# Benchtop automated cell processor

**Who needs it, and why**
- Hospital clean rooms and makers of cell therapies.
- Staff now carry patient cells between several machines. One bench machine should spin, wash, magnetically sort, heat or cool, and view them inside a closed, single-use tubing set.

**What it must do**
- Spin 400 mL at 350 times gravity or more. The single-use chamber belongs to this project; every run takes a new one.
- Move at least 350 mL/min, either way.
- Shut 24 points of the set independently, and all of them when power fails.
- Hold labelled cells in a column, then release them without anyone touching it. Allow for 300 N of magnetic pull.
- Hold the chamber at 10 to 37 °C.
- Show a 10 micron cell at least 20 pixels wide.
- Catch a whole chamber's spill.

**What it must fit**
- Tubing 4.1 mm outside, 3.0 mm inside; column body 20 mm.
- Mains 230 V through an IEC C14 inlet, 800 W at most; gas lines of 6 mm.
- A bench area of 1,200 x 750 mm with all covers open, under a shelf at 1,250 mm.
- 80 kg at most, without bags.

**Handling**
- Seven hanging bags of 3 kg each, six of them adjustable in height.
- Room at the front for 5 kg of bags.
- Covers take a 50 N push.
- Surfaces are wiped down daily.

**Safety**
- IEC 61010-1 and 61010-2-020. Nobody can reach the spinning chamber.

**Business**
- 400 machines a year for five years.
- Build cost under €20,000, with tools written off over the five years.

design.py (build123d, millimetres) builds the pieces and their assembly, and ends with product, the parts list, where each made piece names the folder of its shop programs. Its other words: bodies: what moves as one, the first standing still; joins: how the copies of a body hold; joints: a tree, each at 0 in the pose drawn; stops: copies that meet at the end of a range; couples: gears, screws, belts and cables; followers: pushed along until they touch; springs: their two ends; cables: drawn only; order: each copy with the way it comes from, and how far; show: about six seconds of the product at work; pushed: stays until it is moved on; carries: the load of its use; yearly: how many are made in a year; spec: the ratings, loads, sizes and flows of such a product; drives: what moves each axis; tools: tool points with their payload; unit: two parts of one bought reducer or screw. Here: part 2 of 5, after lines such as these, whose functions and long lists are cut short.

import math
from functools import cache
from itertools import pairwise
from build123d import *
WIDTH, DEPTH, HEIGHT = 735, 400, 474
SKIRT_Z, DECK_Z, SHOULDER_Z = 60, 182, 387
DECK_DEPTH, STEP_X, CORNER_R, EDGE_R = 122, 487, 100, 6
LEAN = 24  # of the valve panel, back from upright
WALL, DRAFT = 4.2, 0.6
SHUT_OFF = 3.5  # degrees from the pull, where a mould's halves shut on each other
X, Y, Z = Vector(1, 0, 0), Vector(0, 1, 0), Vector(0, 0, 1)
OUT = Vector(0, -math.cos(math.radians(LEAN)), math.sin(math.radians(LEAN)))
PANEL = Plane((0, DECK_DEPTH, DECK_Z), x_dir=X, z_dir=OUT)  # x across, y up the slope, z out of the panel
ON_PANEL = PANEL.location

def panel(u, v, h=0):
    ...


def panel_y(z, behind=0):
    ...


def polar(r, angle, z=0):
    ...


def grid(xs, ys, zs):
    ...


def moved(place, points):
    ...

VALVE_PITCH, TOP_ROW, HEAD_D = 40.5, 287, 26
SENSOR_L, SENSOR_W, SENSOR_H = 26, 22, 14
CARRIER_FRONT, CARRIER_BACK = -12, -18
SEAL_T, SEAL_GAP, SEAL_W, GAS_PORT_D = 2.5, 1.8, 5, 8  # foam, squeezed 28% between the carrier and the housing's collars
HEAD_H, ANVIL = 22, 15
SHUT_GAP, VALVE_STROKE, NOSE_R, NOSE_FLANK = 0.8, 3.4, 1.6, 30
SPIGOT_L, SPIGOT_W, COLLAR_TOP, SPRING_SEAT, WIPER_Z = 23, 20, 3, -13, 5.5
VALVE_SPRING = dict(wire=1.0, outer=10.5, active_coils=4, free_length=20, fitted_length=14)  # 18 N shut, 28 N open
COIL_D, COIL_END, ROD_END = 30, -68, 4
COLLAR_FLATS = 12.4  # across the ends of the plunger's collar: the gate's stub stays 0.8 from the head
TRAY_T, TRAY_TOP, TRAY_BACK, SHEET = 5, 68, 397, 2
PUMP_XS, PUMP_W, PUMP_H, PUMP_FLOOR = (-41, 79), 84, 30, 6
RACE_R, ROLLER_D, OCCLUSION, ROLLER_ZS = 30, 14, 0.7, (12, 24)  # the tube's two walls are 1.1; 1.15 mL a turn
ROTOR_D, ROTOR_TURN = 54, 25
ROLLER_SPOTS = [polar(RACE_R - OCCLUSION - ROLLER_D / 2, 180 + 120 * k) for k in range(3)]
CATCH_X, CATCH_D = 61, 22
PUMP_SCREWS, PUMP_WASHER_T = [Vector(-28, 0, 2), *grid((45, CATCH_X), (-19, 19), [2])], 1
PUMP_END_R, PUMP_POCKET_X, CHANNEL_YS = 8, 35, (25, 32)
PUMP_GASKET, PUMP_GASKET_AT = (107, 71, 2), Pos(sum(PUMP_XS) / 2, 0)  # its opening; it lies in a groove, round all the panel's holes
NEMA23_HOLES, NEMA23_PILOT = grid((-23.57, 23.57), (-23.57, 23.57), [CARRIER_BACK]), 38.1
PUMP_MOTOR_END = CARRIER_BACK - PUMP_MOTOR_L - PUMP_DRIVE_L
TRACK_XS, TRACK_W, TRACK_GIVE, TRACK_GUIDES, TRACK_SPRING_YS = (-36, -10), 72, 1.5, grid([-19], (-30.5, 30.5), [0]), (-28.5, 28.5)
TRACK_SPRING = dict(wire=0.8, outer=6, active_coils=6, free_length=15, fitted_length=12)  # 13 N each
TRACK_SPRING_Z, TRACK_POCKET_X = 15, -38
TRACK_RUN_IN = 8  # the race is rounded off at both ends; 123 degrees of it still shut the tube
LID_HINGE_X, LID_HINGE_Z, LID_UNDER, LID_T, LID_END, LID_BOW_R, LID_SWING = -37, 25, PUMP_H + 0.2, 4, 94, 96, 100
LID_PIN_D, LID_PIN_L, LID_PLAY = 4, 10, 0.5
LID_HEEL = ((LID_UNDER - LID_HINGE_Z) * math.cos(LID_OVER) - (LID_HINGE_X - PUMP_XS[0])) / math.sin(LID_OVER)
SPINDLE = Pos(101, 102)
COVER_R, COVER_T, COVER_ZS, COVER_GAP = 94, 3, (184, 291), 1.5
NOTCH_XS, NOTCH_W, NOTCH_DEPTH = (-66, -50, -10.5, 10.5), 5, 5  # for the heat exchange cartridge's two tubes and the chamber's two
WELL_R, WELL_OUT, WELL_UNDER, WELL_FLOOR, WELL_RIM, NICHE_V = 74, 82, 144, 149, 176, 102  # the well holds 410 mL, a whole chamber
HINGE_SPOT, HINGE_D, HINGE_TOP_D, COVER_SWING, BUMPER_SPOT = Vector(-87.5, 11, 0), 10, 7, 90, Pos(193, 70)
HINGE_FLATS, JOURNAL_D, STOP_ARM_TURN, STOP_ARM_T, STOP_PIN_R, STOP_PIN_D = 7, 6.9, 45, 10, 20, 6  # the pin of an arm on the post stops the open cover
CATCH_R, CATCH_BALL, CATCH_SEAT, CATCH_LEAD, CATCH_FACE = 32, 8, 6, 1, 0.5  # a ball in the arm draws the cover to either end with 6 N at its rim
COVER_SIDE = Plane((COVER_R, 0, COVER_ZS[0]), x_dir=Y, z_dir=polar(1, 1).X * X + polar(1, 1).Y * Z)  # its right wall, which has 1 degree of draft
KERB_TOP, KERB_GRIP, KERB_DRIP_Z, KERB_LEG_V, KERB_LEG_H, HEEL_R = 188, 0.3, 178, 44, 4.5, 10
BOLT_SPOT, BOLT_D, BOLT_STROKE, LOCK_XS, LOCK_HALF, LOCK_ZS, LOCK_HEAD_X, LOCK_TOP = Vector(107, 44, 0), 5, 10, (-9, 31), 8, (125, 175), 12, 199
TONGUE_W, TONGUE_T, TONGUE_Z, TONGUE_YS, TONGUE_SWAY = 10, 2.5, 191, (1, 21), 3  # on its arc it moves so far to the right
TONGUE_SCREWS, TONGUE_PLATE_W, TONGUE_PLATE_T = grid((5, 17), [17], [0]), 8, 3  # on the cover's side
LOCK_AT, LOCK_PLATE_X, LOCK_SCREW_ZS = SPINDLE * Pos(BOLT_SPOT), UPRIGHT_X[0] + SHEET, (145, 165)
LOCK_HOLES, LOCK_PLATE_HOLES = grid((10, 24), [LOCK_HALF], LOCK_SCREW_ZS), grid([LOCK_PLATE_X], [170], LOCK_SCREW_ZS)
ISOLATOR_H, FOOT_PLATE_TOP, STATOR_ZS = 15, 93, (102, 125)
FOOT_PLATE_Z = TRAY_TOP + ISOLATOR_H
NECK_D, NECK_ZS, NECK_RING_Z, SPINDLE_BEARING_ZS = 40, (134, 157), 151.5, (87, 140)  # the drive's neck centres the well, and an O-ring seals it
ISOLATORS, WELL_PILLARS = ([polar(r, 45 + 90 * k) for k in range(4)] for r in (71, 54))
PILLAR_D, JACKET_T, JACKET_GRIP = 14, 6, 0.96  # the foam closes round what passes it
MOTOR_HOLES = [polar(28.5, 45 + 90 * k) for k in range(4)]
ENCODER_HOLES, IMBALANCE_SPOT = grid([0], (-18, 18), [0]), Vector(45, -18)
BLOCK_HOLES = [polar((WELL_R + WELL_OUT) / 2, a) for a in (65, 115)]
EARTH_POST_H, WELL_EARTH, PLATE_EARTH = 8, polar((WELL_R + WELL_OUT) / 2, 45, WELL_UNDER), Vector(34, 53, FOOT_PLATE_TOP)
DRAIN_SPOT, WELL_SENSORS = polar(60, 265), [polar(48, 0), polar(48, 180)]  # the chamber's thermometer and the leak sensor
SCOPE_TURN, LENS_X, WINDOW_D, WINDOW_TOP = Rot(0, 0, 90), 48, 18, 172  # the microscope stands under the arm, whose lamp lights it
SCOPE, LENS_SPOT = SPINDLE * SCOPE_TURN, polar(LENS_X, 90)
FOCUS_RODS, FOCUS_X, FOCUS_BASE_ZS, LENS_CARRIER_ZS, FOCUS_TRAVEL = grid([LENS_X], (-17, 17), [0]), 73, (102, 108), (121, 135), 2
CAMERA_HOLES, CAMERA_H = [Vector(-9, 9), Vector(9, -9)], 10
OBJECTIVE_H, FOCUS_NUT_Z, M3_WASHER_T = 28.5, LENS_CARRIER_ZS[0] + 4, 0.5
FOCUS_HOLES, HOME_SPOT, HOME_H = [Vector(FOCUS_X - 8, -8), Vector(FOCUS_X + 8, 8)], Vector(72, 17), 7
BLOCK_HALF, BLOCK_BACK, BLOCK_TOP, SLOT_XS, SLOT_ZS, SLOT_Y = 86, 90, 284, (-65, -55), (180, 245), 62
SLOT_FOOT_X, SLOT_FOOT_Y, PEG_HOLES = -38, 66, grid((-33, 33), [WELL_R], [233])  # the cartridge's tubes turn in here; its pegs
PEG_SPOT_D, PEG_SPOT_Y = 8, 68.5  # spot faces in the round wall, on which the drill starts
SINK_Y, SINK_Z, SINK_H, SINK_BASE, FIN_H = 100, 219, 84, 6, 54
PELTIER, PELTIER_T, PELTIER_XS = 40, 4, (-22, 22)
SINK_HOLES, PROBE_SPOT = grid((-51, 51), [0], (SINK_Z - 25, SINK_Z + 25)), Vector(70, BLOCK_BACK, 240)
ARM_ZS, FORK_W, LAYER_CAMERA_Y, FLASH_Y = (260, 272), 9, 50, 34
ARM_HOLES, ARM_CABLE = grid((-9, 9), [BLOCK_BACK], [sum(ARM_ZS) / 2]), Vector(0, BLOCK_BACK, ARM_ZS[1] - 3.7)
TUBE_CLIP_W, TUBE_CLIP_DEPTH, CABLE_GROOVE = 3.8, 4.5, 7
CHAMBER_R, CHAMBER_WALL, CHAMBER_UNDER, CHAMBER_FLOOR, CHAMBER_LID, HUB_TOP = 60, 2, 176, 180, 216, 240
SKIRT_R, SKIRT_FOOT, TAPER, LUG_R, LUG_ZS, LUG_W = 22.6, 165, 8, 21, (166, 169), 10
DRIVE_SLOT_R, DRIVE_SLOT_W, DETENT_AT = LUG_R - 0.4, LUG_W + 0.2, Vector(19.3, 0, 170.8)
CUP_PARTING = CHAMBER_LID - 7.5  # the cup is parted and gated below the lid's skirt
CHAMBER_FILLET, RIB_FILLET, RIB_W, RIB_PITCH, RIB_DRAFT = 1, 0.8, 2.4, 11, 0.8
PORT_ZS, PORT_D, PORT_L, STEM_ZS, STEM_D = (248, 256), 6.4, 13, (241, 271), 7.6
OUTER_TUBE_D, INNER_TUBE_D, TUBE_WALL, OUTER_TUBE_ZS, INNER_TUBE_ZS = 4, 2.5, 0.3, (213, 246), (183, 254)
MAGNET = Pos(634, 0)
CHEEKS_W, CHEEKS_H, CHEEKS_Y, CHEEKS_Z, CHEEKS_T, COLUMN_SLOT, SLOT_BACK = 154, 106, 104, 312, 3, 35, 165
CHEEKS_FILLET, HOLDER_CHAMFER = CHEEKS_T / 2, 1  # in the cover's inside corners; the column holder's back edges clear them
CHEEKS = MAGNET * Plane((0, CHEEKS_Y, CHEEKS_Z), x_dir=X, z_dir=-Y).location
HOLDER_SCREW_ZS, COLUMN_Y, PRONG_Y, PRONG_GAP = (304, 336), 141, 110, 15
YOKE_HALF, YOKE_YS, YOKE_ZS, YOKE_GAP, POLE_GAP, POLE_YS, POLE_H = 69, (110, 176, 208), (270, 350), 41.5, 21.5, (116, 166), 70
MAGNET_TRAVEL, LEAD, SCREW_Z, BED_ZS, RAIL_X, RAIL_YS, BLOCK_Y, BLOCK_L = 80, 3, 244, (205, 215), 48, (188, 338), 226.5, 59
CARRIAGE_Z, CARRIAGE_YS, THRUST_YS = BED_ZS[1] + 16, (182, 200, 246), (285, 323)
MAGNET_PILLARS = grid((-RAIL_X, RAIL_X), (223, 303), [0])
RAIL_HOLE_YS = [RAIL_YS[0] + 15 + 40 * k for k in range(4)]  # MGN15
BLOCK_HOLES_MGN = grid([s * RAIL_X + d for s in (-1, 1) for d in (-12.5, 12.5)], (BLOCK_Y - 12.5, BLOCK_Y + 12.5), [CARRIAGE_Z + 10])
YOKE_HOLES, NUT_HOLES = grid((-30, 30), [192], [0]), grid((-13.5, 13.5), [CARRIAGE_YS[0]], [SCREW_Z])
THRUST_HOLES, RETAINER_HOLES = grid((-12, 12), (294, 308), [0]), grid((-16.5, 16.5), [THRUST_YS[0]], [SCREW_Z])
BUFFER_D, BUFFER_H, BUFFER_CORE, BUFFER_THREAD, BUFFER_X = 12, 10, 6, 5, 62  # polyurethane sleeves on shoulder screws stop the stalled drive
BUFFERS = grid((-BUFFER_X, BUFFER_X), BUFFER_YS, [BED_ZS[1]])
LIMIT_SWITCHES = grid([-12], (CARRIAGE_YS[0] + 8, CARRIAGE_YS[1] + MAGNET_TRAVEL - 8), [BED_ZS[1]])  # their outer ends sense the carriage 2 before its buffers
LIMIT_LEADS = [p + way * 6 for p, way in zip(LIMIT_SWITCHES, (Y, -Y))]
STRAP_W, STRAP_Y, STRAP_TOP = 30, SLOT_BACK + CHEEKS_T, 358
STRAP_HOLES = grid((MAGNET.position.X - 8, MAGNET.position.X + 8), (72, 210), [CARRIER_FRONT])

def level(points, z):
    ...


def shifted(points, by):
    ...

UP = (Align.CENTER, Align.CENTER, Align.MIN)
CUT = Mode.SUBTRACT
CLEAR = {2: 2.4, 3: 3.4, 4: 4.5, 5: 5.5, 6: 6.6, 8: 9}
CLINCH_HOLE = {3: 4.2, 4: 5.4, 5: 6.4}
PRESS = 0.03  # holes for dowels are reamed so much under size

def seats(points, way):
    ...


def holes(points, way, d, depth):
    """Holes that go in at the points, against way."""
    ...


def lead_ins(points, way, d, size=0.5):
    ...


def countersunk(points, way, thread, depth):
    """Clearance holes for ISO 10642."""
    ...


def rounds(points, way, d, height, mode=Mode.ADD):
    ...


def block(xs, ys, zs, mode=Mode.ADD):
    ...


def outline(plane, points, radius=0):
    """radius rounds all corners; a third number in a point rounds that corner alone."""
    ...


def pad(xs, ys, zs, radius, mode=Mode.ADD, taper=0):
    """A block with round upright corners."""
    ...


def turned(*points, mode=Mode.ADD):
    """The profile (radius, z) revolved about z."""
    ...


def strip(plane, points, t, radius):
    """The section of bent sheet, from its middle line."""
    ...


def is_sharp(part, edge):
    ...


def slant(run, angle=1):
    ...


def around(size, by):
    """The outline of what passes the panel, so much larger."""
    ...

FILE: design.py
@cache
def make_valve_plunger():
    tip, half = ANVIL - SHUT_GAP, 2.5
    apex = tip - NOSE_R + NOSE_R / math.sin(math.radians(NOSE_FLANK))
    root = apex - half / math.tan(math.radians(NOSE_FLANK))
    with BuildPart() as plunger:
        turned((0, -2), (3.6, -2), (3.9, -1.7), (3.9, COLLAR_TOP), (0, COLLAR_TOP))
        turned((0, COLLAR_TOP), (3.95, COLLAR_TOP), (3.95 - slant(root - COLLAR_TOP, 0.6), root), (0, root))
        with BuildSketch(Plane.XY.offset(COLLAR_TOP - 2)):
            SlotOverall(13.6, 11.6)
            Rectangle(COLLAR_FLATS, HEAD_D, mode=Mode.INTERSECT)
        extrude(amount=2)
        with BuildPart():
            with BuildSketch(Plane.XZ) as nose:
                Polygon((-half, root), (half, root), (0, apex), align=None)
                fillet(nose.vertices().sort_by(Axis.Y)[-1], NOSE_R)
            extrude(amount=4, both=True)
            turned((0, COLLAR_TOP), (3.95, COLLAR_TOP), (3.95 - slant(apex - COLLAR_TOP, 0.6), apex), (0, apex), mode=Mode.INTERSECT)
        turned((0, -2), (2, -2), (2, ROD_END), (1.6, ROD_END), (1.5, root), (0, root), mode=CUT)
    return plunger.part


def coil_spring(sizes):
    with BuildPart() as spring:
        Cylinder(sizes["outer"] / 2, sizes["fitted_length"], align=UP)
        Cylinder(sizes["outer"] / 2 - sizes["wire"], sizes["fitted_length"], align=UP, mode=CUT)
    return spring.part


@cache
def make_valve_spring():
    return coil_spring(VALVE_SPRING)


@cache
def make_valve_coil():
    r, nose, floor = COIL_D / 2, CARRIER_BACK + 10, -40 - VALVE_STROKE
    with BuildPart() as coil:
        turned((0, COIL_END), (r - 1, COIL_END), (r, COIL_END + 1), (r, CARRIER_BACK), (8, CARRIER_BACK), (8, nose - 0.5), (7.5, nose), (5.6, nose),
               (5.6, SPRING_SEAT), (2.05, SPRING_SEAT), (2.05, floor), (0, floor))
        for side in (-1, 1):
            block((-r, r), (side * 13.5, side * r), (COIL_END, COIL_END + 10), CUT)  # spanner flats
    return coil.part


@cache
def make_valve_armature():
    with BuildPart() as rod:
        turned((0, -40), (2, -40), (2, -2), (2.05, -2), (2.05, ROD_END - 0.3), (1.8, ROD_END), (0, ROD_END))  # the knurl is drawn at its mean diameter
    return rod.part


@cache
def make_liquid_sensor():
    with BuildPart() as sensor:
        pad((-SENSOR_L / 2, SENSOR_L / 2), (-SENSOR_W / 2, SENSOR_W / 2), (CARRIER_FRONT, SENSOR_H), 2)
        fillet(sensor.edges().group_by(Axis.Z)[-1], 1.5)
        block((-SENSOR_L, SENSOR_L), (-2, 2), (SENSOR_H - 7, SENSOR_H), CUT)
        holes(grid((-8, 8), [0], [CARRIER_FRONT]), -Z, 3, 8)
    return sensor.part


@cache
def make_gas_port():
    with BuildPart() as port:
        turned((1, -26), (2, -26), (2, CARRIER_BACK), (2.5, CARRIER_BACK), (2.5, CARRIER_FRONT), (GAS_PORT_D / 2, CARRIER_FRONT), (GAS_PORT_D / 2, 4), (3, 4), (3, 12), (2.15, 12), (1.9, 4), (1, 4))
    return port.part


# ================================================================ pump, along z from the panel's face
@cache
def make_pump_housing():
    (x0, x1), half, top = PUMP_XS, PUMP_W / 2, PUMP_H
    with BuildPart() as housing:
        block(PUMP_XS, (-half, half), (0, top))
        for end, radius in ((0, 3), (-1, PUMP_END_R)):
            fillet(housing.edges().filter_by(Axis.Z).group_by(Axis.X)[end], radius)
        extrude(outline(Plane.XZ, [(x0, top - 4), (x0 + 4, top), (x0, top)]), half, both=True, mode=CUT)  # room for the cover's heel
        holes([Z * top], Z, 2 * CHANNEL_YS[1], top - PUMP_FLOOR)
        pad((TRACK_POCKET_X, -5), (-TRACK_W / 2 - 0.2, TRACK_W / 2 + 0.2), (PUMP_FLOOR, top), 4.5, CUT)
        pad((-10, PUMP_POCKET_X), (-CHANNEL_YS[1], CHANNEL_YS[1]), (PUMP_FLOOR, top), 4.5, CUT)
        for side in (-1, 1):
            block((-8, x1), [side * y for y in CHANNEL_YS], (14, top), CUT)  # the tube's way in and out; its two collars bear on the housing's end
            holes([Vector(LID_HINGE_X, side * half, LID_HINGE_Z)], Y * side, LID_PIN_D - PRESS, LID_PIN_L / 2 + 0.5)
        holes(level(PUMP_SCREWS, top), Z, 8.2, top - PUMP_SCREWS[0].Z)
        holes(PUMP_SCREWS, Z, CLEAR[4], top)
        holes(level(TRACK_GUIDES, PUMP_FLOOR), Z, 3, PUMP_FLOOR)
        holes([Vector(CATCH_X, 0, top)], Z, CATCH_D + 0.1, 10)
        lead_ins([Vector(CATCH_X, 0, top)], Z, CATCH_D + 0.1)
        holes([Vector(CATCH_X, 0, top)], Z, 5, top)
        holes([Z * PUMP_FLOOR], Z, 11, PUMP_FLOOR)
        holes([Vector()], -Z, 18, 4)  # seat of the lip seal
        lead_ins([Vector()], -Z, 18)
        extrude(PUMP_GASKET_AT * (around(PUMP_GASKET, SEAL_W + 0.5) - around(PUMP_GASKET, -0.5)), SEAL_GAP, mode=CUT)
    return housing.part


@cache
def make_pump_track():
    z0, z1 = PUMP_FLOOR + 0.05, ROLLER_ZS[1] - 0.2
    with BuildPart() as track:
        with BuildSketch(Plane.XY.offset(z0)) as plan:
            with Locations((sum(TRACK_XS) / 2, 0)):
                Rectangle(TRACK_XS[1] - TRACK_XS[0], TRACK_W)
            Circle(RACE_R, mode=CUT)
            fillet(plan.vertices().group_by(Axis.X)[0], 3)
            fillet(plan.vertices().group_by(Axis.X)[-1].filter_by(lambda corner: abs(corner.Y) > RACE_R), 2)
            fillet(plan.vertices().group_by(Axis.X)[-1].filter_by(lambda corner: abs(corner.Y) < RACE_R), TRACK_RUN_IN)
        extrude(amount=z1 - z0)
        with BuildSketch(Plane.XY.offset(z0)):
            with Locations(*shifted(TRACK_GUIDES, X * TRACK_GIVE / 2)):
                SlotOverall(4 + TRACK_GIVE, 4.2)
        extrude(amount=z1 - z0, mode=CUT)
        holes(grid([TRACK_XS[0]], TRACK_SPRING_YS, [TRACK_SPRING_Z]), -X, 6.6, TRACK_POCKET_X + TRACK_SPRING["fitted_length"] - TRACK_XS[0])
    return track.part


@cache
def make_track_spring():
    return coil_spring(TRACK_SPRING)


@cache
def make_pump_rotor():
    z0, z1 = PUMP_FLOOR + 1, ROLLER_ZS[1] + 1
    with BuildPart() as rotor:
        rounds([Z * z0], Z, ROTOR_D, ROLLER_ZS[0] - 1 - z0)
        rounds([Z * z0], Z, 20, z1 - z0)
        holes([Z * z1], Z, 8, z1)
        lead_ins([Z * z0], -Z, 8)
        block((0, 5), (-1, 1), (z0, z1), CUT)  # keyway, DIN 6885
        holes(level(ROLLER_SPOTS, z1), Z, 4 - PRESS, z1)
    return rotor.part


@cache
def make_rotor_cap():
    z = ROLLER_ZS[1] + 1
    with BuildPart() as cap:
        rounds([Z * z], Z, ROTOR_D, 3)
        with BuildSketch(Plane.XY.offset(z + 3)):  # the bar by which the tube is wound in
            SlotOverall(34, 14, rotation=90 + ROTOR_TURN)
        extrude(amount=1.5)
        holes(level(ROLLER_SPOTS, z + 3), Z, 4, 3)
        countersunk([Z * (z + 4.5)], Z, 4, 5)
    return cap.part


@cache
def make_pump_roller():
    r, seat, (z0, z1) = ROLLER_D / 2, 4.47, ROLLER_ZS  # for two bearings 684
    with BuildPart() as roller:
        turned((4.8, z0), (r - 0.5, z0), (r, z0 + 0.5), (r, z1 - 0.5), (r - 0.5, z1), (4.8, z1), (seat, z1 - 0.3), (seat, z1 - 4), (3.7, z1 - 4),
               (3.7, z0 + 4), (seat, z0 + 4), (seat, z0 + 0.3))
    return roller.part


LID_START, LID_TOP, LID_LUG, LID_SKIRT = LID_HINGE_X - LID_HEEL, LID_UNDER + LID_T, LID_HINGE_Z - 6, LID_UNDER - 4
LID_SIDE = [(LID_START, LID_UNDER), (LID_START + 2, LID_LUG), (LID_HINGE_X + 4, LID_LUG), (LID_HINGE_X + 9, LID_SKIRT), (LID_END - 16, LID_SKIRT), (LID_END + 1, LID_UNDER),
            (LID_END + 1, LID_TOP), (LID_START + 0.1, LID_TOP)]


@cache
def pump_cover_moulding():
    top, low, half, lean = LID_TOP, LID_LUG, PUMP_W / 2 + LID_PLAY, slant(LID_TOP - LID_LUG)
    with BuildPart() as cover:
        section = [(half + lean, low), (half + LID_T + lean, low), (half + LID_T, top), (-half - LID_T, top), (-half - LID_T - lean, low),
                   (-half - lean, low), (-half, LID_UNDER), (half, LID_UNDER)]
        extrude(outline(Plane.YZ.offset(LID_START - 1), section), LID_END - LID_START + 2)
        extrude(outline(Plane.XZ, LID_SIDE), PUMP_W, both=True, mode=Mode.INTERSECT)
        with Locations(Pos(LID_END - LID_BOW_R, 0, low - 1) * Rot(0, 0, 180)):  # the free end is bowed, for a finger
            Cone(LID_BOW_R + slant(LID_UNDER - low + 1), LID_BOW_R - slant(LID_T + 1), top - low + 2, align=UP, mode=Mode.INTERSECT)
        holes([Vector(CATCH_X, 0, LID_UNDER)], -Z, 6.1, 1.5)
    return cover.part


LID_PIN_HOLES = [(Vector(LID_HINGE_X, side * (PUMP_W / 2 + LID_T + LID_PLAY + 0.3), LID_HINGE_Z), Y * side) for side in (-1, 1)]


@cache
def make_pump_cover():
    with BuildPart() as cover:
        add(pump_cover_moulding())
        for at, way in LID_PIN_HOLES:
            holes([at], way, LID_PIN_D + 0.2, LID_T + 1)
    return cover.part


@cache
def make_pump_motor():
    back = PUMP_MOTOR_END
    with BuildPart() as motor:
        pad((-28.5, 28.5), (-28.5, 28.5), (back, CARRIER_BACK), 3)
        with Locations(*grid((-26, 26), (-26, 26), [back])):
            Box(15, 15, CARRIER_BACK - 5 - back, align=UP, mode=CUT)
        rounds([Z * CARRIER_BACK], Z, NEMA23_PILOT, 1.6)
        holes(NEMA23_HOLES, Z, 5, 5)
        holes([Z * (CARRIER_BACK + 1.6)], Z, 10.1, 30)
    return motor.part


@cache
def make_pump_shaft():
    shoulder, end = PUMP_FLOOR + 1, ROLLER_ZS[1]
    with BuildPart() as shaft:
        turned((0, CARRIER_BACK - 28), (5, CARRIER_BACK - 28), (5, shoulder), (3.99, shoulder), (3.99, end - 0.5), (3.5, end), (2, end), (2, end - 10), (0, end - 10))
        block((3, 4.8), (-0.99, 0.99), (shoulder + 1, end - 2))
    return shaft.part


# ================================================================ centrifuge, about the spindle
@cache
def make_foot_plate():
    z0, z1, seat, half = FOOT_PLATE_Z, FOOT_PLATE_TOP, SPINDLE_BEARING_ZS[0] - 1, 61
    with BuildPart() as plate:
        with BuildSketch(Plane.XY.offset(z0)) as plan:
            Rectangle(2 * half, 2 * half)
            with Locations((0, half), (0, -half)):  # bays for the microscope and the drain
                Rectangle(52, 2 * (half - 34), mode=CUT)
            fillet(plan.vertices(), 9)
        extrude(amount=z1 - z0)
        turned((0, z1), (24.98, z1), (24.98, z1 + 2), (0, z1 + 2))
        holes([Z * (z1 + 2)], Z, 28, z1 + 2 - seat)
        lead_ins([Z * (z1 + 2)], Z, 28)
        holes([Z * seat], Z, 20, seat - z0)
        holes(level(ISOLATORS + WELL_PILLARS, z1), Z, CLEAR[5], z1 - z0)
        holes(level(MOTOR_HOLES, z1), Z, CLEAR[3], z1 - z0)
        holes([IMBALANCE_SPOT + Z * z1], Z, 3, z1 - z0)
        holes([PLATE_EARTH], Z, 4, z1 - z0)
        holes(level(ENCODER_HOLES, z0), -Z, 3, 7.5)
    return plate.part


MOTOR_LEAD_HOLE = polar(32, 0, FOOT_PLATE_TOP + 5.5)
NECK_GROOVE_D, NECK_GROOVE_W = 36.6, 3.3  # for an O-ring of 2.5
NECK_SEAT_D = 32.04  # for a bonded 6002


@cache
def make_spindle_housing():
    z0, (z1, top), stator, seat, neck = FOOT_PLATE_TOP, NECK_ZS, STATOR_ZS[1], SPINDLE_BEARING_ZS[1], NECK_D / 2
    groove = NECK_RING_Z - NECK_GROOVE_W / 2, NECK_RING_Z + NECK_GROOVE_W / 2
    with BuildPart() as housing:
        turned((25.5, z0), (31.5, z0), (32, z0 + 0.5), (32, z1 - 1), (31, z1), (neck, z1), (neck, top - 1), (neck - 1, top), (13.5, top), (13, top - 0.5),
               (13, top - 5), (11.5, top - 5), (11.5, seat + 9), (NECK_SEAT_D / 2, seat + 9), (NECK_SEAT_D / 2, seat - 1.5), (16.5, seat - 2), (16.5, stator + 4), (22, stator + 4),
               (22, stator), (25, stator), (25, z0 + 0.5))
        turned((NECK_GROOVE_D / 2, groove[0]), (neck, groove[0]), (neck, groove[1]), (NECK_GROOVE_D / 2, groove[1]), mode=CUT)
        holes(level(MOTOR_HOLES, z0), -Z, 3, 9)
        holes([MOTOR_LEAD_HOLE], X, 6, 9)
    return housing.part


SHAFT_SHOULDER, SHAFT_TOP, KEY_SEAT, KEY_L = 160, 171, 3.2, 8
KEY_Z, COUPLING_TOP, COUPLING_SEAT = (SHAFT_SHOULDER + SHAFT_TOP) / 2, CHAMBER_UNDER - 0.6, SHAFT_TOP + 0.5


def key_outline():
    with BuildSketch(Plane.YZ.offset(KEY_SEAT)) as key:  # 3 wide, DIN 6885
        with Locations((0, KEY_Z)):
            SlotOverall(KEY_L, 3, rotation=90)
    return key.sketch


@cache
def make_spindle_shaft():
    (low, high), end, top = SPINDLE_BEARING_ZS, TRAY_TOP + 4, SHAFT_TOP
    with BuildPart() as shaft:  # the bearing seats are ground to 12 k5 and 15 k5
        turned((0, end), (3.5, end), (4, end + 0.5), (4, low - 2), (5.5, low - 2), (6, low - 1.5), (6, low + 8), (7.5, low + 8), (7.98, low + 8.5), (7.98, 122),
               (9.5, 122), (9.5, high - 0.3), (9.2, high), (7.5, high), (7.5, SHAFT_SHOULDER - 0.5), (7.3, SHAFT_SHOULDER), (4.99, SHAFT_SHOULDER), (4.99, top - 0.4), (4.6, top),
               (2, top), (2, top - 10), (0, top - 10))
        extrude(key_outline(), 2, mode=CUT)
    return shaft.part


@cache
def make_spindle_key():
    with BuildPart() as key:
        extrude(key_outline(), 3)
    return key.part


def taper_r(z):
    return SKIRT_R + slant(CHAMBER_UNDER - z, TAPER)


DETENT_SEATS = [Rot(0, 0, turn) * Pos(DRIVE_SLOT_R, 0, DETENT_AT.Z) * Rot(0, 90, 0) for turn in (0, 180)]
DETENT_D, DETENT_L, DETENT_BALL, BALL_ROOM = 6, 7, 5, 0.5


@cache
def make_chamber_coupling():
    z0, z1, r = SHAFT_SHOULDER, COUPLING_TOP, taper_r(SKIRT_FOOT)
    with BuildPart() as coupling:  # it slings spills away from the seal
        turned((5.3, z0), (r, z0), (r, SKIRT_FOOT), (taper_r(z1 - 0.5), z1 - 0.5), (taper_r(z1) - 0.5, z1), (7, z1), (7, COUPLING_SEAT), (5, COUPLING_SEAT), (5, z0 + 0.3))
        block((0, 6.4), (-1.5, 1.5), (z0, z1), CUT)  # keyway, DIN 6885
        for side in (-1, 1):
            block((side * DRIVE_SLOT_R, side * 2 * r), (-DRIVE_SLOT_W / 2, DRIVE_SLOT_W / 2), (z0, z1), CUT)
        with Locations(*DETENT_SEATS):
            Hole((DETENT_D - PRESS) / 2, DETENT_L + 1)
    return coupling.part


ROD_SPOTS = moved(SCOPE_TURN, FOCUS_RODS)


@cache
def make_well():
    z0, floor, rim, bore = WELL_UNDER, WELL_FLOOR, WELL_RIM, NECK_D / 2 + 0.3
    with BuildPart() as well:
        turned((bore + 1, z0), (WELL_OUT - 0.5, z0), (WELL_OUT, z0 + 0.5), (WELL_OUT, rim), (WELL_R, rim), (WELL_R, floor),
               (bore + 3.7, floor), (bore + 3.7, floor + 5), (bore, floor + 5), (bore, z0 + 2))
        rounds([LENS_SPOT + Z * floor], Z, WINDOW_D + 4, WINDOW_TOP - floor)  # the tower that brings the objective up to the chamber's floor
        holes([LENS_SPOT + Z * WINDOW_TOP], Z, WINDOW_D + 0.2, 2)
        holes([LENS_SPOT + Z * WINDOW_TOP], Z, 15, WINDOW_TOP - z0)
        countersunk(level(WELL_PILLARS, floor), Z, 5, floor - z0)
        countersunk(level(ROD_SPOTS, floor), Z, 3, floor - z0)
        holes(level(WELL_SENSORS, floor), Z, 10, floor - z0)
        holes([DRAIN_SPOT + Z * floor], Z, 5, floor - z0)
        holes(level(BLOCK_HOLES, rim), Z, CLEAR[4], rim - z0)
        holes([WELL_EARTH], -Z, 4, 9)
    return well.part


@cache
def make_well_gasket():
    inner, top = WELL_R + 1, WELL_RIM + SEAL_T
    with BuildPart() as gasket:  # under the deck, from one end of the thermal block round to the other
        turned((inner, WELL_RIM), (inner + SEAL_W, WELL_RIM), (inner + SEAL_W, top), (inner, top))
        block((-WELL_OUT, WELL_OUT), (22, WELL_OUT), (WELL_RIM, top), CUT)
    return gasket.part


BLOCK_FACE = Plane(panel(SPINDLE.position.X, 0, -WALL - SEAL_GAP) - SPINDLE.position, x_dir=X, z_dir=OUT)
PEDESTAL = (2 * PELTIER_XS[1] + PELTIER + 2, PELTIER + 2)
SLOT_W = SLOT_XS[1] - SLOT_XS[0]
SLOT_CORNER = Vector(sum(SLOT_XS) / 2, SLOT_FOOT_Y, SLOT_ZS[0] + SLOT_W / 2)
PEG_SPOTS = [Vector(p.X, PEG_SPOT_Y, p.Z) for p in PEG_HOLES]


@cache
def make_block_gasket():
    """Drawn on the block's face; it runs round the niche, behind the panel."""
    inner, top = WELL_R + 1, NICHE_V + 4
    with BuildPart() as gasket:
        block((-inner - SEAL_W, inner + SEAL_W), (-3, top + SEAL_W), (0, SEAL_T))
        block((-inner, inner), (-3, top), (0, SEAL_T), CUT)
    return gasket.part


@cache
def make_thermal_block():
    z0, z1, back, roof = WELL_RIM, BLOCK_TOP, BLOCK_BACK, ARM_ZS[1]
    with BuildPart() as wall:  # it closes the niche at the back and above
        block((-BLOCK_HALF, BLOCK_HALF), (20, back), (z0, z1))
        split(bisect_by=BLOCK_FACE, keep=Keep.BOTTOM)
        holes([Z * roof], Z, 2 * WELL_R, roof - z0)
        with BuildSketch(Plane.XZ.offset(-SLOT_Y)):  # the heat exchange cartridge's slot
            with Locations((sum(SLOT_XS) / 2, sum(SLOT_ZS) / 2)):
                SlotOverall(SLOT_ZS[1] - SLOT_ZS[0], SLOT_W, rotation=90)
        extrude(amount=SLOT_Y, mode=CUT)
        with BuildSketch(Plane.XZ.offset(-SLOT_FOOT_Y)):
            SlotCenterPoint(((SLOT_CORNER.X + SLOT_FOOT_X) / 2, SLOT_CORNER.Z), (SLOT_FOOT_X, SLOT_CORNER.Z), SLOT_W)
        extrude(amount=SLOT_FOOT_Y, mode=CUT)
        rounds(PEG_HOLES, -Y, 5, WELL_R / 2, CUT)
        rounds(PEG_SPOTS, -Y, PEG_SPOT_D, WELL_R / 2, CUT)
        with BuildSketch(Plane.XZ.offset(-back)):  # the thermoelectric modules' pedestal leaves room for the jacket
            with Locations((0, SINK_Z)):
                Rectangle(*PEDESTAL)
        extrude(amount=back + PELTIER_T - SINK_Y)
        holes(level(BLOCK_HOLES, z0), -Z, 4, 11)
        holes(shifted(SINK_HOLES, Y * back) + [PROBE_SPOT], Y, 4, 11)
        holes(ARM_HOLES, Y, CLEAR[4], 20)
        holes([ARM_CABLE], Y, CABLE_GROOVE - 0.5, 20)  # shut with silicone round the leads
    return wall.part

JACKET_SLOT = dict(xs=(-2 * WELL_OUT, 3 - WELL_OUT), ys=(HINGE_SPOT.Y - 6, HINGE_SPOT.Y + 6))  # the hinge post stands here


@cache
def well_jacket_room():
    """What the jacket leaves free for the well and the hinge post."""
    low, high = WELL_UNDER - JACKET_T, WELL_RIM + 1
    with BuildPart() as room:
        turned((0, WELL_UNDER), (WELL_OUT - 0.2, WELL_UNDER), (WELL_OUT - 0.2 + slant(high - WELL_UNDER), high), (0, high))
        pad(**JACKET_SLOT, zs=(low, high), radius=3, taper=-SHUT_OFF)
    return room.part


@cache
def make_well_jacket():
    low, top, r, half = WELL_UNDER - JACKET_T, WELL_RIM, WELL_OUT + JACKET_T, BLOCK_HALF + JACKET_T
    with BuildPart() as jacket:  # closed-cell foam, against heat and dew; its flange lies under the thermal block
        turned((0, low), (r - slant(top - low), low), (r, top), (0, top))
        pad((-half, half), (24, SINK_Y - PELTIER_T), (top - JACKET_T, top), 3, taper=-1)
        add(well_jacket_room(), mode=CUT)
        for points, d in (([Vector()], NECK_D), (WELL_PILLARS, PILLAR_D), (WELL_SENSORS, 14), ([LENS_SPOT], 15), (ROD_SPOTS, 6), (BLOCK_HOLES, 7), ([DRAIN_SPOT, WELL_EARTH], 8)):
            with Locations(*level(points, low)):
                Cone(JACKET_GRIP * d / 2 + slant(JACKET_T), JACKET_GRIP * d / 2, JACKET_T, align=UP, mode=CUT)
    return jacket.part


@cache
def block_jacket_form(t=0):
    """The block's jacket as a solid; with t, the room inside it, which is open below."""
    half, low, high, back = BLOCK_HALF + JACKET_T - t, WELL_RIM + 0.3 - 10 * t, BLOCK_TOP + JACKET_T - t, BLOCK_BACK if t else SINK_Y
    with BuildPart() as form:
        extrude(outline(Plane.XZ.offset(-back), [(-half, low), (half, low), (half, high), (-half, high)], 3 * (not t)), back - 10, taper=-DRAFT)
    return form.part


@cache
def block_jacket_room():
    """What the jacket leaves free for the block; a bevel that widens toward the front runs along the inside of its lower edges."""
    half, low, bevel = BLOCK_HALF, WELL_RIM + 0.3, 10
    side = [(half, low - 60), (half, low), (half - bevel, low + bevel)]
    with BuildPart() as room:
        add(block_jacket_form(JACKET_T))
        extrude(outline(Plane.XZ.offset(-BLOCK_BACK), side + [(-x, z) for x, z in side[::-1]]), BLOCK_BACK - 10, taper=-SHUT_OFF)
    return room.part


@cache
def make_block_jacket():
    t = SINK_Y - BLOCK_BACK
    with BuildPart() as jacket:  # closed-cell foam; against the heat sink it shuts the modules in
        add(block_jacket_form())
        add(block_jacket_room(), mode=CUT)
        split(bisect_by=BLOCK_FACE, keep=Keep.BOTTOM)
        with BuildSketch(Plane.XZ.offset(-BLOCK_BACK)):
            with Locations((0, SINK_Z)):
                Rectangle(*PEDESTAL)
        extrude(amount=-t, taper=-1, mode=CUT)
        for x in PELTIER_XS:  # for the modules' leads
            block((x - 3, x + 3), (SINK_Y - 3, SINK_Y), (WELL_RIM - 1, SINK_Z), CUT)
        for points, d in ((SINK_HOLES, CLEAR[4]), (ARM_HOLES, JACKET_GRIP * 7), ([PROBE_SPOT], JACKET_GRIP * 8), ([ARM_CABLE], CABLE_GROOVE - 0.5)):
            with Locations(*seats([Vector(p.X, BLOCK_BACK, p.Z) for p in points], Y)):
                Cone(d / 2, d / 2 + slant(t), t, align=UP, mode=CUT)
    return jacket.part


TUBE_CLIPS = [(Vector(x, -20, ARM_ZS[1] - TUBE_CLIP_DEPTH), Vector(x, FLASH_Y, ARM_ZS[1] - TUBE_CLIP_DEPTH)) for x in NOTCH_XS[2:]]


@cache
def make_camera_arm():
    z0, z1 = ARM_ZS
    with BuildPart() as arm:  # its end and its top bear in the block's niche
        pad((-15, 15), (-14, BLOCK_BACK), ARM_ZS, 2)
        rounds([Z * z0], Z, 2 * WELL_R, z1 - z0, Mode.INTERSECT)
        with BuildSketch(Plane.XY.offset(z0)):  # the fork only keeps the stem's fin from turning; stem and ports rise through it when the chamber is changed
            with Locations((0, -15)):
                SlotCenterToCenter(34, FORK_W, rotation=90)
        extrude(amount=z1 - z0, mode=CUT)
        for start, end in TUBE_CLIPS:  # the chamber's two tubes are pressed in here, clear of the lid
            with BuildSketch(Plane.XY.offset(start.Z)):
                SlotCenterPoint(((start.X, (start.Y + end.Y) / 2)), (end.X, end.Y), TUBE_CLIP_W)
            extrude(amount=TUBE_CLIP_DEPTH, mode=CUT)
        holes([Vector(0, LAYER_CAMERA_Y, z1)], Z, 14.1, z1 - z0)
        holes([Vector(0, FLASH_Y, z1)], Z, 8.1, z1 - z0)
        block((-CABLE_GROOVE / 2, CABLE_GROOVE / 2), (FLASH_Y, BLOCK_BACK), (z1 - CABLE_GROOVE, z1), CUT)
        holes([Vector(p.X, WELL_R, p.Z) for p in ARM_HOLES], Y, 4, 11)
    return arm.part


@cache
def make_focus_base():
    z0, z1 = FOCUS_BASE_ZS
    with BuildPart() as base:
        pad((34, 86), (-23, 23), FOCUS_BASE_ZS, 4)
        for points, d in ((FOCUS_RODS + shifted(CAMERA_HOLES, X * LENS_X), CLEAR[3]), (FOCUS_HOLES, CLEAR[2]), ([X * LENS_X], 11), ([X * FOCUS_X], 8), ([HOME_SPOT], 3)):
            holes(level(points, z1), Z, d, z1 - z0)
    return base.part


@cache
def make_lens_carrier():
    z0, z1 = LENS_CARRIER_ZS
    with BuildPart() as carrier:
        pad((36, 82), (-23, 23), LENS_CARRIER_ZS, 4)
        for rod, d in zip(level(FOCUS_RODS, z1), (6.1, 6.4)):  # one rod guides, the other keeps it from turning
            holes([rod], Z, d, z1 - z0)
            lead_ins([rod], Z, d)
        for x, d, floor in ((LENS_X, 12, z0), (FOCUS_X, CLEAR[3], z0), (FOCUS_X, 11, FOCUS_NUT_Z)):  # a nut holds it on the motor's rod, which doesn't turn
            holes([Vector(x, 0, z1)], Z, d, z1 - floor)
    return carrier.part


@cache
def make_lock_plate():
    t, low, high = SHEET, LOCK_SCREW_ZS[0] - 10, LOCK_SCREW_ZS[1] + 10
    x, y = LOCK_PLATE_X + t / 2, LOCK_AT.position.Y + LOCK_HALF + t / 2
    with BuildPart() as plate:
        extrude(strip(Plane.XY.offset(low), [(x, LOCK_PLATE_HOLES[0].Y + 10), (x, y), (LOCK_AT.position.X + LOCK_XS[1], y)], t, t), high - low, dir=Z)
        holes(moved(LOCK_AT, LOCK_HOLES), -Y, CLEAR[3], t)
        holes(LOCK_PLATE_HOLES, -X, CLEAR[4], t)
    return plate.part


@cache
def make_tongue_plate():
    """Drawn on the cover's side; bonded inside it, it takes the tongue's screws."""
    v = TONGUE_SCREWS[0].Y
    with BuildPart() as plate:
        pad(TONGUE_YS, (v - TONGUE_PLATE_W / 2, v + TONGUE_PLATE_W / 2), (0, TONGUE_PLATE_T), 2)
        holes(TONGUE_SCREWS, -Z, 3, TONGUE_PLATE_T)
    return plate.part


@cache
def deck_and_panel():
    """The corner of the housing on which the kerb lies."""
    y, top = SPINDLE.position.Y, SHOULDER_Z
    with BuildPart() as corner:
        with BuildSketch(Plane.YZ) as side:
            Polygon((-DEPTH, SKIRT_Z), (DEPTH, SKIRT_Z), (DEPTH, top), (panel_y(top) - y, top), (DECK_DEPTH - y, DECK_Z), (-DEPTH, DECK_Z), align=None)
            fillet(side.vertices().sort_by_distance((DECK_DEPTH - y, DECK_Z))[0], EDGE_R)
        extrude(amount=DEPTH, both=True)
    return corner.part


KERB_TIP = COVER_R - COVER_T + KERB_GRIP
KERB_FOOT, KERB_DRIP_R, KERB_DRIP_END = KERB_TIP - 2.3, WELL_R - 1.4, 15


@cache
def make_cover_kerb():
    """A rubber funnel on the deck. Its lip lies on the inside of the shut cover and goes on up the panel, so that all that leaves the chamber drips into the well."""
    tip, foot, root, drip, rim, seat = KERB_TIP, KERB_FOOT, KERB_FOOT - 1.5, KERB_DRIP_R, DECK_Z + 3, COVER_ZS[0] + 0.1
    lip = [(root, DECK_Z), (foot, DECK_Z), (tip, KERB_TOP - 0.3), (tip - 0.7, KERB_TOP), (root, rim)]
    leg = [(foot - 4, 0), (foot, 0), (tip, KERB_LEG_H - 0.3), (tip - 0.7, KERB_LEG_H), (root, 1.2), (foot - 4, 1.2)]
    slope = Plane(panel(0, 0) - Y * SPINDLE.position.Y, x_dir=X, z_dir=-PANEL.y_dir)
    with BuildPart() as kerb:
        with BuildSketch(Plane.XY.offset(DECK_Z)):
            Circle(root)
            Rectangle(2 * root, root, align=(Align.CENTER, Align.MIN))
        extrude(amount=rim - DECK_Z)
        revolve(outline(Plane.XZ, lip), -Axis.Z, 180)
        for side in (-1, 1):
            extrude(outline(Plane.XZ, [(side * r, z) for r, z in lip]), root, dir=Y)
        turned((0, DECK_Z), (drip, DECK_Z), (drip, DECK_Z + 1.2), (root - 1, rim), (0, rim), mode=CUT)
        with BuildPart():  # the cover's heel turns on a pad, which closes round the hinge post
            rounds([HINGE_SPOT + Z * DECK_Z], Z, 2 * HEEL_R + 4, seat - DECK_Z)
            block((-COVER_R - 0.5, -WELL_R - 4), (-COVER_R, COVER_R), (DECK_Z, seat), Mode.INTERSECT)
        rounds([HINGE_SPOT + Z * seat], Z, 2 * HEEL_R, KERB_TOP - DECK_Z, CUT)
        holes([HINGE_SPOT + Z * seat], Z, HINGE_D - KERB_GRIP, seat - DECK_Z)
        for side in (-1, 1):
            extrude(outline(slope, [(side * x, h) for x, h in leg]), KERB_LEG_V, dir=PANEL.y_dir - X * side * slant(PANEL.y_dir.Z))
        add(deck_and_panel(), mode=CUT)
        with BuildPart():
            turned((drip, KERB_DRIP_Z), (WELL_R - 0.2, KERB_DRIP_Z), (WELL_R - 0.2, DECK_Z), (drip, DECK_Z))
            block((-WELL_R, WELL_R), (KERB_DRIP_END, WELL_R), (KERB_DRIP_Z, DECK_Z), CUT)
    return kerb.part


UNDER_TRAY = TRAY_TOP - TRAY_T
HINGE_WASHER_Z, STOP_ARM_TOP = UNDER_TRAY - 1.3, TRAY_TOP + STOP_ARM_T
HINGE_CLIP_Z, HINGE_TOP = HINGE_WASHER_Z - 0.6, COVER_ZS[1] - 1.5
CATCH_L, CATCH_BALL_Z = 13, TRAY_TOP + math.sqrt((CATCH_BALL / 2) ** 2 - (CATCH_SEAT / 2 - slant(CATCH_R, CATCH_LEAD)) ** 2)


@cache
def make_hinge_post():
    """It turns with the cover, into which its taper is bonded, stands on the stop arm with the shoulders of its flats, and runs in the tray."""
    r, (z0, z1), foot, clip, journal = HINGE_D / 2, COVER_ZS, HINGE_CLIP_Z - 1.5, HINGE_CLIP_Z, JOURNAL_D / 2
    tip = HINGE_TOP_D / 2 + (r - HINGE_TOP_D / 2) * (z1 - HINGE_TOP) / (z1 - z0)
    with BuildPart() as post:
        turned((0, foot), (1.7, foot), (2, foot + 0.3), (2, clip - 0.05), (1.6, clip - 0.05), (1.6, HINGE_WASHER_Z), (2, HINGE_WASHER_Z),  # groove for DIN 6799 3.2
               (2, HINGE_WASHER_Z + 1), (journal - 0.4, HINGE_WASHER_Z + 1), (journal, HINGE_WASHER_Z + 1.4), (journal, TRAY_TOP + 0.2), (r - 1, TRAY_TOP + 0.2), (r, TRAY_TOP + 1.2),
               (r, z0), (tip, HINGE_TOP), (0, HINGE_TOP))
        for side in (-1, 1):
            block((side * HINGE_FLATS / 2, side * r), (-r, r), (foot, STOP_ARM_TOP), CUT)
    return post.part


@cache
def make_stop_arm():
    """Along x from the hinge post."""
    with BuildPart() as arm:
        with BuildSketch(Plane.XY.offset(TRAY_TOP)):
            SlotCenterPoint((CATCH_R / 2, 0), (0, 0), 16)
            RectangleRounded(HINGE_FLATS + 0.1, HINGE_D + 0.1, 1.6, mode=CUT)
        extrude(amount=STOP_ARM_T)
        for x, d in ((STOP_PIN_R, STOP_PIN_D), (CATCH_R, CATCH_BALL + 2)):
            holes([Vector(x, 0, STOP_ARM_TOP)], Z, d - PRESS, STOP_ARM_T)
    return arm.part


@cache
def cover_form(t=0):
    """The chamber cover as a solid; with t, the room inside it."""
    (z0, z1), r = COVER_ZS, COVER_R - t
    with BuildPart() as form:
        with BuildSketch(Plane.XY.offset(z0)):
            Circle(r)
            Rectangle(2 * r, 100 + t, align=(Align.CENTER, Align.MIN))
        extrude(amount=z1 - t - z0, taper=1)
        fillet(form.edges().group_by(Axis.Z)[-1], 4 - t)
    return form.part


COVER_FACE = Plane(panel(0, 0, COVER_GAP) - SPINDLE.position, x_dir=X, z_dir=OUT)
COVER_HEEL = Plane(panel(SPINDLE.position.X + HINGE_SPOT.X, 0, COVER_GAP) - SPINDLE.position, z_dir=OUT + X * 0.6)  # lets it swing past the panel


def cover_relief():
    """The rim behind the hinge swings inward; here it is cut back for the chamber's lid to rise past it"""
    with BuildPart() as relief:
        extrude(outline(Plane.YZ.offset(-COVER_R - 5), [(33, 215), (60, 215), (60, 250), (34, 236)]), 15)
    return relief.part


COVER_RIM_Y = panel_y(COVER_ZS[1] - COVER_T, -COVER_GAP) - SPINDLE.position.Y


@cache
def chamber_cover_moulding():
    z0, z1 = COVER_ZS
    with BuildPart() as cover:
        add(cover_form())
        add(cover_form(COVER_T), mode=CUT)
        with Locations(HINGE_SPOT + Z * z0):
            Cone(6.8, 7.8, z1 - COVER_T - z0 + 1, align=UP)
        add(cover_form(), mode=Mode.INTERSECT)
        with Locations((0, -4, STEM_ZS[1] + 3)):  # over the stem: under the shut cover the chamber can't rise out of its drive slots
            Cone(4.8, 5.1, z1 - COVER_T - STEM_ZS[1] - 3, align=UP)
            Cone(3.2, 2.9, z1 - COVER_T - STEM_ZS[1] - 3, align=UP, mode=CUT)
        for rim in (COVER_FACE, COVER_HEEL):
            split(bisect_by=rim, keep=Keep.TOP)
        add(cover_relief(), mode=CUT)
        for x in NOTCH_XS:
            half, y = NOTCH_W / 2, COVER_RIM_Y - NOTCH_DEPTH
            extrude(outline(Plane.XY.offset(z1 - COVER_T), [(x - half, y), (x + half, y), (x + 3 * half, y + 8), (x - 3 * half, y + 8)], 1.5), COVER_T, mode=CUT)
        with Locations(HINGE_SPOT + Z * z0):
            Cone(HINGE_D / 2 + 0.05, HINGE_TOP_D / 2 + 0.05, z1 - z0, align=UP, mode=CUT)
    return cover.part


@cache
def make_chamber_cover():
    with BuildPart() as cover:
        add(chamber_cover_moulding())
        holes(moved(COVER_SIDE.location, shifted(TONGUE_SCREWS, Z)), COVER_SIDE.z_dir, CLEAR[3], COVER_T + 2)
    return cover.part


@cache
def make_cover_cap():
    with BuildPart() as cap:
        with BuildSketch(Plane.XY.offset(COVER_ZS[1])):
            with Locations((3, 8)):
                Circle(36)
                Rectangle(72, 48, align=(Align.CENTER, Align.MIN))
        extrude(amount=4)
    return cap.part


# ================================================================ single-use chamber
@cache
def make_chamber_cup():
    r, out, z0, floor, top = CHAMBER_R, CHAMBER_R + CHAMBER_WALL, CHAMBER_UNDER, CHAMBER_FLOOR, CHAMBER_LID
    lean, foot, skirt = slant(top - z0, 0.6), SKIRT_FOOT, taper_r(SKIRT_FOOT)
    with BuildPart() as cup:
        turned((0, z0), (SKIRT_R, z0, CHAMBER_FILLET), (skirt, foot), (skirt + 2.1, foot), (skirt + 2.25, z0, CHAMBER_FILLET), (out - lean, z0, CHAMBER_FILLET + CHAMBER_WALL),
               (out + slant(top - CUP_PARTING, DRAFT), CUP_PARTING), (out, top, RIB_FILLET), (r, top), (r - lean, floor + 2, 2 * CHAMBER_FILLET), (r - 5, floor), (0, floor))
        for side in (-1, 1):  # two lugs with lead-ins, under windows in the skirt
            with BuildPart() as lug:
                block((side * LUG_R, side * (skirt + 1)), (-LUG_W / 2, LUG_W / 2), LUG_ZS)
                chamfer(lug.edges().group_by(Axis.Z)[0], 1.2)
        for side in (-1, 1):
            add(lug_window(side), mode=CUT)
        with BuildPart():  # the deflector before the channel's mouth
            turned((47, floor - 1), (50.5, floor - 1), (50.5, floor), (49.5, floor, RIB_FILLET), (49.5, floor + 3), (48, floor + 3), (48, floor, RIB_FILLET), (47, floor))
            block((-r, -26), (-r, r), (floor, top), Mode.INTERSECT)
            block((-r, 0), (-4.5, 4.5), (floor, top), CUT)
        with BuildSketch(Plane.XY.offset(floor)):  # the radial channel
            SlotCenterPoint((-26.5, 0), (0, 0), 3)
        extrude(amount=-2, mode=CUT)
    return cup.part


def lug_window(side, reach=SKIRT_R + 6):
    with BuildPart() as opening:
        half = LUG_W / 2 + 0.5
        plan = [(side * (LUG_R - 1), -half), (side * reach, -half - slant(reach - LUG_R)), (side * reach, half + slant(reach - LUG_R)), (side * (LUG_R - 1), half)]
        extrude(outline(Plane.XY.offset(LUG_ZS[1]), plan), CHAMBER_UNDER - LUG_ZS[1])
    return opening.part


@cache
def make_channel_cover():
    z = CHAMBER_FLOOR
    with BuildPart() as cover:
        block((-51, 0), (-4, 4), (z, z + 1.5))
        turned((0, z), (6.6, z), (6.4, z + 11), (4, z + 11), (4, z + 7), (2.5, z + 7), (2.4, z + 2), (0, z + 2))
        holes([Z * (z + 2)], Z, 3, 2)
    return cover.part


@cache
def make_chamber_lid():
    r, z, top = CHAMBER_R + CHAMBER_WALL, CHAMBER_LID, HUB_TOP
    root, crest, hub = z + 3, top - 6, 16
    from_axis = lambda edge: math.hypot((edge @ 0.5).X, (edge @ 0.5).Y)
    lying_at = lambda height: lid.edges().filter_by(Plane.XY).filter_by_position(Axis.Z, height - 0.01, height + 0.01)
    with BuildPart() as lid:
        with BuildSketch(Plane.XY.offset(root)):  # the side ribs end in the hub's ring
            with GridLocations(0, 2 * RIB_PITCH, 1, 2):
                Rectangle(2 * r, RIB_W)
        extrude(amount=top - root, taper=RIB_DRAFT)
        rounds([Z * root], Z, 2 * (hub - 1), top - root, CUT)
        with BuildSketch(Plane.XY.offset(root)):
            Rectangle(2 * r, RIB_W)
            Rectangle(RIB_W, 2 * r)
        extrude(amount=top - root, taper=RIB_DRAFT)
        turned((0, z), (r - 1, z), (r - 1.1, z + 7), (hub + 2, crest), (0, crest), mode=Mode.INTERSECT)
        turned((hub - 2.3, root), (hub + 0.3, root), (hub, top), (hub - 2, top))
        turned((0, root), (9, root), (8.7, top), (0, top))
        fillet([e for e in lid.edges() if from_axis(e) < hub + 1 and abs(e.bounding_box().size.Z - (crest - root)) < 0.1], RIB_W / 2)
        turned((0, z), (r + 0.05, z, RIB_FILLET), (r + 0.15, z - 6), (r + 2.2, z - 6), (r + 2, z + 4), (r, z + 4), (r - 0.1, root), (0, root))
        fillet([e for e in lying_at(root) if from_axis(e) < r - 2], RIB_FILLET)
        block((-4.5, 4.5), (1 - r, r - 1), (root, root + 1))  # the flat strip under the cross rib
        fillet([e for e in lying_at(root + 1).filter_by(Axis.Y) if abs(e.center().X) < RIB_W and e.length > hub], RIB_FILLET)
        for side in (-1, 1):  # prisms for the layer camera
            extrude(outline(Plane.XZ.offset(-side * 46), [(1, z + 3), (6, z + 3), (1, z + 8)]), 3, dir=Y * side)
        turned((0, z), (8, z), (6.4, z + 2), (6.2, top - 16), (2.6, top - 16), (2.6, top - 13), (4.5, top - 13), (4.5, top - 10), (6.55, top - 10), (6.55, top), (0, top), mode=CUT)
    return lid.part


@cache
def make_chamber_stem():
    (z0, z1), (low, high), r, port = STEM_ZS, PORT_ZS, STEM_D / 2, PORT_D / 2
    ribs = [p for at in (6.5, 8.7, 10.9) for p in ((port, at), (port + 0.4, at + 0.5), (port + 0.4, at + 1), (port, at + 1.5))]
    with BuildPart() as stem:
        turned((0, z0), (r, z0), (r, low + 3), (3, low + 4), (3, high + 3), (1.8, high + 4.2), (1.8, z1 - 1.1), (0.7, z1), (0, z1))
        extrude(outline(Plane.YZ, [(-PORT_L + 1, high), (0, high), (0, z1 - 2), (-PORT_L + 1, z1 - 2)]), 1.2, both=True)  # the fin that lies loose in the arm's fork
        for z in PORT_ZS:
            revolve(outline(Plane((0, 0, z), x_dir=X, z_dir=-Z), [(0, 0), (2.2, 0), (2.2, 3), (port, 5.5), *ribs, (port, PORT_L), (0, PORT_L)]), Axis((0, 0, z), Y))
        add(stem_bore(), mode=CUT)
        for z in PORT_ZS:
            add(port_bore(z), mode=CUT)
    return stem.part


def port_bore(z, mouth=PORT_L):
    """A socket 6 deep, into which tubing of 4.1 is solvent-bonded."""
    with BuildPart() as bore:
        rounds([Z * z], -Y, 2, mouth)
        rounds([Vector(0, 6 - PORT_L, z)], -Y, 4.05, mouth + 6 - PORT_L)
    return bore.part


def stem_bore(start=STEM_ZS[0]):
    with BuildPart() as bore:
        turned((0, start), (2.02, start), (2.02, OUTER_TUBE_ZS[1]), (1.7, OUTER_TUBE_ZS[1]), (1.7, PORT_ZS[0] + 2), (1.27, PORT_ZS[0] + 2),
               (1.27, INNER_TUBE_ZS[1]), (1.1, INNER_TUBE_ZS[1]), (1.1, PORT_ZS[1] + 1.5), (0, PORT_ZS[1] + 1.5))
    return bore.part


def tube(d, wall, zs):
    with BuildPart() as piece:
        turned((d / 2 - wall, zs[0]), (d / 2, zs[0]), (d / 2, zs[1]), (d / 2 - wall, zs[1]))
    return piece.part


@cache
def make_outer_tube():
    return tube(OUTER_TUBE_D, TUBE_WALL, OUTER_TUBE_ZS)


@cache
def make_inner_tube():
    return tube(INNER_TUBE_D, TUBE_WALL, INNER_TUBE_ZS)


# ================================================================ magnet, about the column's slot
CHEEKS_RIM = Plane(CHEEKS.inverse() * ON_PANEL).offset(SEAL_GAP)


@cache
def cheeks_form(t=0):
    """The magnet cover as a solid, along z from its front; with t, the room inside it."""
    deep, slot, half = 110, SLOT_BACK - CHEEKS_Y + t, COLUMN_SLOT / 2 + t
    with BuildPart() as form:
        l, w = CHEEKS_W / 2 + 1 - t, CHEEKS_H / 2 + 1 - t
        pad((-l, l), (-w, w), (-deep - t, -t), 3.5 if t else 5.5, taper=0.8)
        notch = [(-half, 0), (-half + slant(slot), -slot), (half - slant(slot), -slot), (half, 0)]
        with BuildPart(mode=CUT) as gap:  # a sloping floor closes the slot toward the panel
            extrude(outline(Plane.XZ, notch), CHEEKS_H, both=True)
            split(bisect_by=CHEEKS_RIM.offset(CHEEKS_T - 2 * t), keep=Keep.TOP)
            fillet([e for e in gap.edges() if e.center().Z < -1 and abs(e.center().Y) < CHEEKS_H - 1], CHEEKS_FILLET + t)
        if t:
            fillet([e for e in form.edges() if e.center().Z > -deep and is_sharp(form.part, e)], CHEEKS_FILLET)
        else:
            fillet(form.edges().group_by(Axis.Z)[-1], 2)
            pad((-l - 0.8, l + 0.8), (-w - 0.8, w + 0.8), (-deep, -slot - 2), 6.3, taper=0.8)  # the seam behind the cheeks
    return form.part


CHEEKS_HOLES = [Vector(0, z - CHEEKS_Z, CHEEKS_Y - SLOT_BACK) for z in HOLDER_SCREW_ZS]


@cache
def make_magnet_cover():
    with BuildPart() as cover:
        add(cheeks_form())
        add(cheeks_form(CHEEKS_T), mode=CUT)
        split(bisect_by=CHEEKS_RIM, keep=Keep.TOP)
        holes(CHEEKS_HOLES, Z, CLEAR[4], CHEEKS_T)
    return cover.part


@cache
def make_column_holder():
    half, (z0, z1), front = COLUMN_SLOT / 2 - 1.5, (272, 362), PRONG_Y
    with BuildPart() as holder:
        block((-half, half), (front, SLOT_BACK), (z0, z1))
        chamfer(holder.edges().filter_by(Axis.Z).group_by(Axis.Y)[-1], HOLDER_CHAMFER)
        block((-half, half), (front, SLOT_BACK - 8), (z0 + 14, z1 - 14), CUT)
        holes([Vector(0, COLUMN_Y, z1)], Z, 20.5, z1 - z0)  # two open eyes: the tube goes in from the front, and a column of 20 drops in up to its cap
        block((-PRONG_GAP / 2, PRONG_GAP / 2), (front, COLUMN_Y), (z0, z1), CUT)
        split(bisect_by=PANEL.offset(SEAL_GAP + CHEEKS_T + 0.5), keep=Keep.TOP)
        countersunk(grid([0], [SLOT_BACK - 8], HOLDER_SCREW_ZS), -Y, 4, 8)
    return holder.part


@cache
def make_magnet_strap():
    t, behind = SHEET, -CARRIER_FRONT - SHEET / 2
    y, z = STRAP_Y + t / 2, STRAP_TOP - t / 2
    low, high = panel(0, STRAP_HOLES[0].Y - 7, -behind), panel(0, STRAP_HOLES[1].Y + 7, -behind)
    knee = DECK_Z + (y - panel_y(DECK_Z, behind)) / math.tan(math.radians(LEAN))
    with BuildPart() as strap:  # non-magnetic
        middle = [(low.Y, low.Z), (y, knee), (y, z), (panel_y(z, behind), z), (high.Y, high.Z)]
        extrude(strip(Plane.YZ, middle, t, t), STRAP_W / 2, both=True)
        holes(grid([0], [STRAP_Y], HOLDER_SCREW_ZS), -Y, CLINCH_HOLE[4], t)
        holes(shifted(moved(ON_PANEL, STRAP_HOLES), -MAGNET.position), -OUT, CLEAR[4], t)
    return strap.part


@cache
def make_yoke():
    front, inside, back = YOKE_YS
    with BuildPart() as yoke:
        block((-YOKE_HALF, YOKE_HALF), (front, back), YOKE_ZS)
        block((-YOKE_GAP, YOKE_GAP), (front, POLE_YS[1]), YOKE_ZS, CUT)
        block((3 - YOKE_GAP, YOKE_GAP - 3), (front, inside), YOKE_ZS, CUT)  # the ledges locate the magnets
        holes(level(YOKE_HOLES, YOKE_ZS[0]), -Z, 6, 15)
    return yoke.part


@cache
def make_magnet_carriage():
    (front, bridge, back), z0, seat = CARRIAGE_YS, CARRIAGE_Z, YOKE_ZS[0]
    with BuildPart() as carriage:
        plan = [(-67, front), (67, front), (67, back), (26, back), (26, bridge), (-26, bridge), (-26, back), (-67, back)]
        extrude(outline(Plane.XY.offset(z0), plan), seat + 5 - z0)
        fillet([e for e in carriage.edges().filter_by(Axis.Z) if abs(e.center().Y - bridge) < 0.1], 8)
        block((-YOKE_HALF, YOKE_HALF), (front, YOKE_YS[2]), (seat, seat + 5), CUT)
        holes(level(BLOCK_HOLES_MGN, seat + 5), Z, 6.5, seat + 5 - BLOCK_HOLES_MGN[0].Z)
        holes(BLOCK_HOLES_MGN, Z, CLEAR[3], 10)
        holes(level(YOKE_HOLES, z0), -Z, 11, seat - 14 - z0)
        holes(level(YOKE_HOLES, z0), -Z, CLEAR[6], seat - z0)
        holes([Vector(0, front, SCREW_Z)], -Y, 18, bridge - front)
        lead_ins([Vector(0, front, SCREW_Z)], -Y, 18)
        holes(NUT_HOLES, -Y, 3, 9)
    return carriage.part


@cache
def make_magnet_bed():
    z0, z1 = BED_ZS
    with BuildPart() as bed:
        pad((-68, 68), (180, 347), BED_ZS, 4)
        countersunk(level(MAGNET_PILLARS, z1), Z, 6, z1 - z0)
        holes(grid((-RAIL_X, RAIL_X), RAIL_HOLE_YS, [z1]) + LIMIT_SWITCHES, Z, 3, z1 - z0)
        holes(BUFFERS, Z, BUFFER_THREAD, z1 - z0)
        holes(level(THRUST_HOLES + LIMIT_LEADS, z1), Z, CLEAR[4], z1 - z0)
    return bed.part
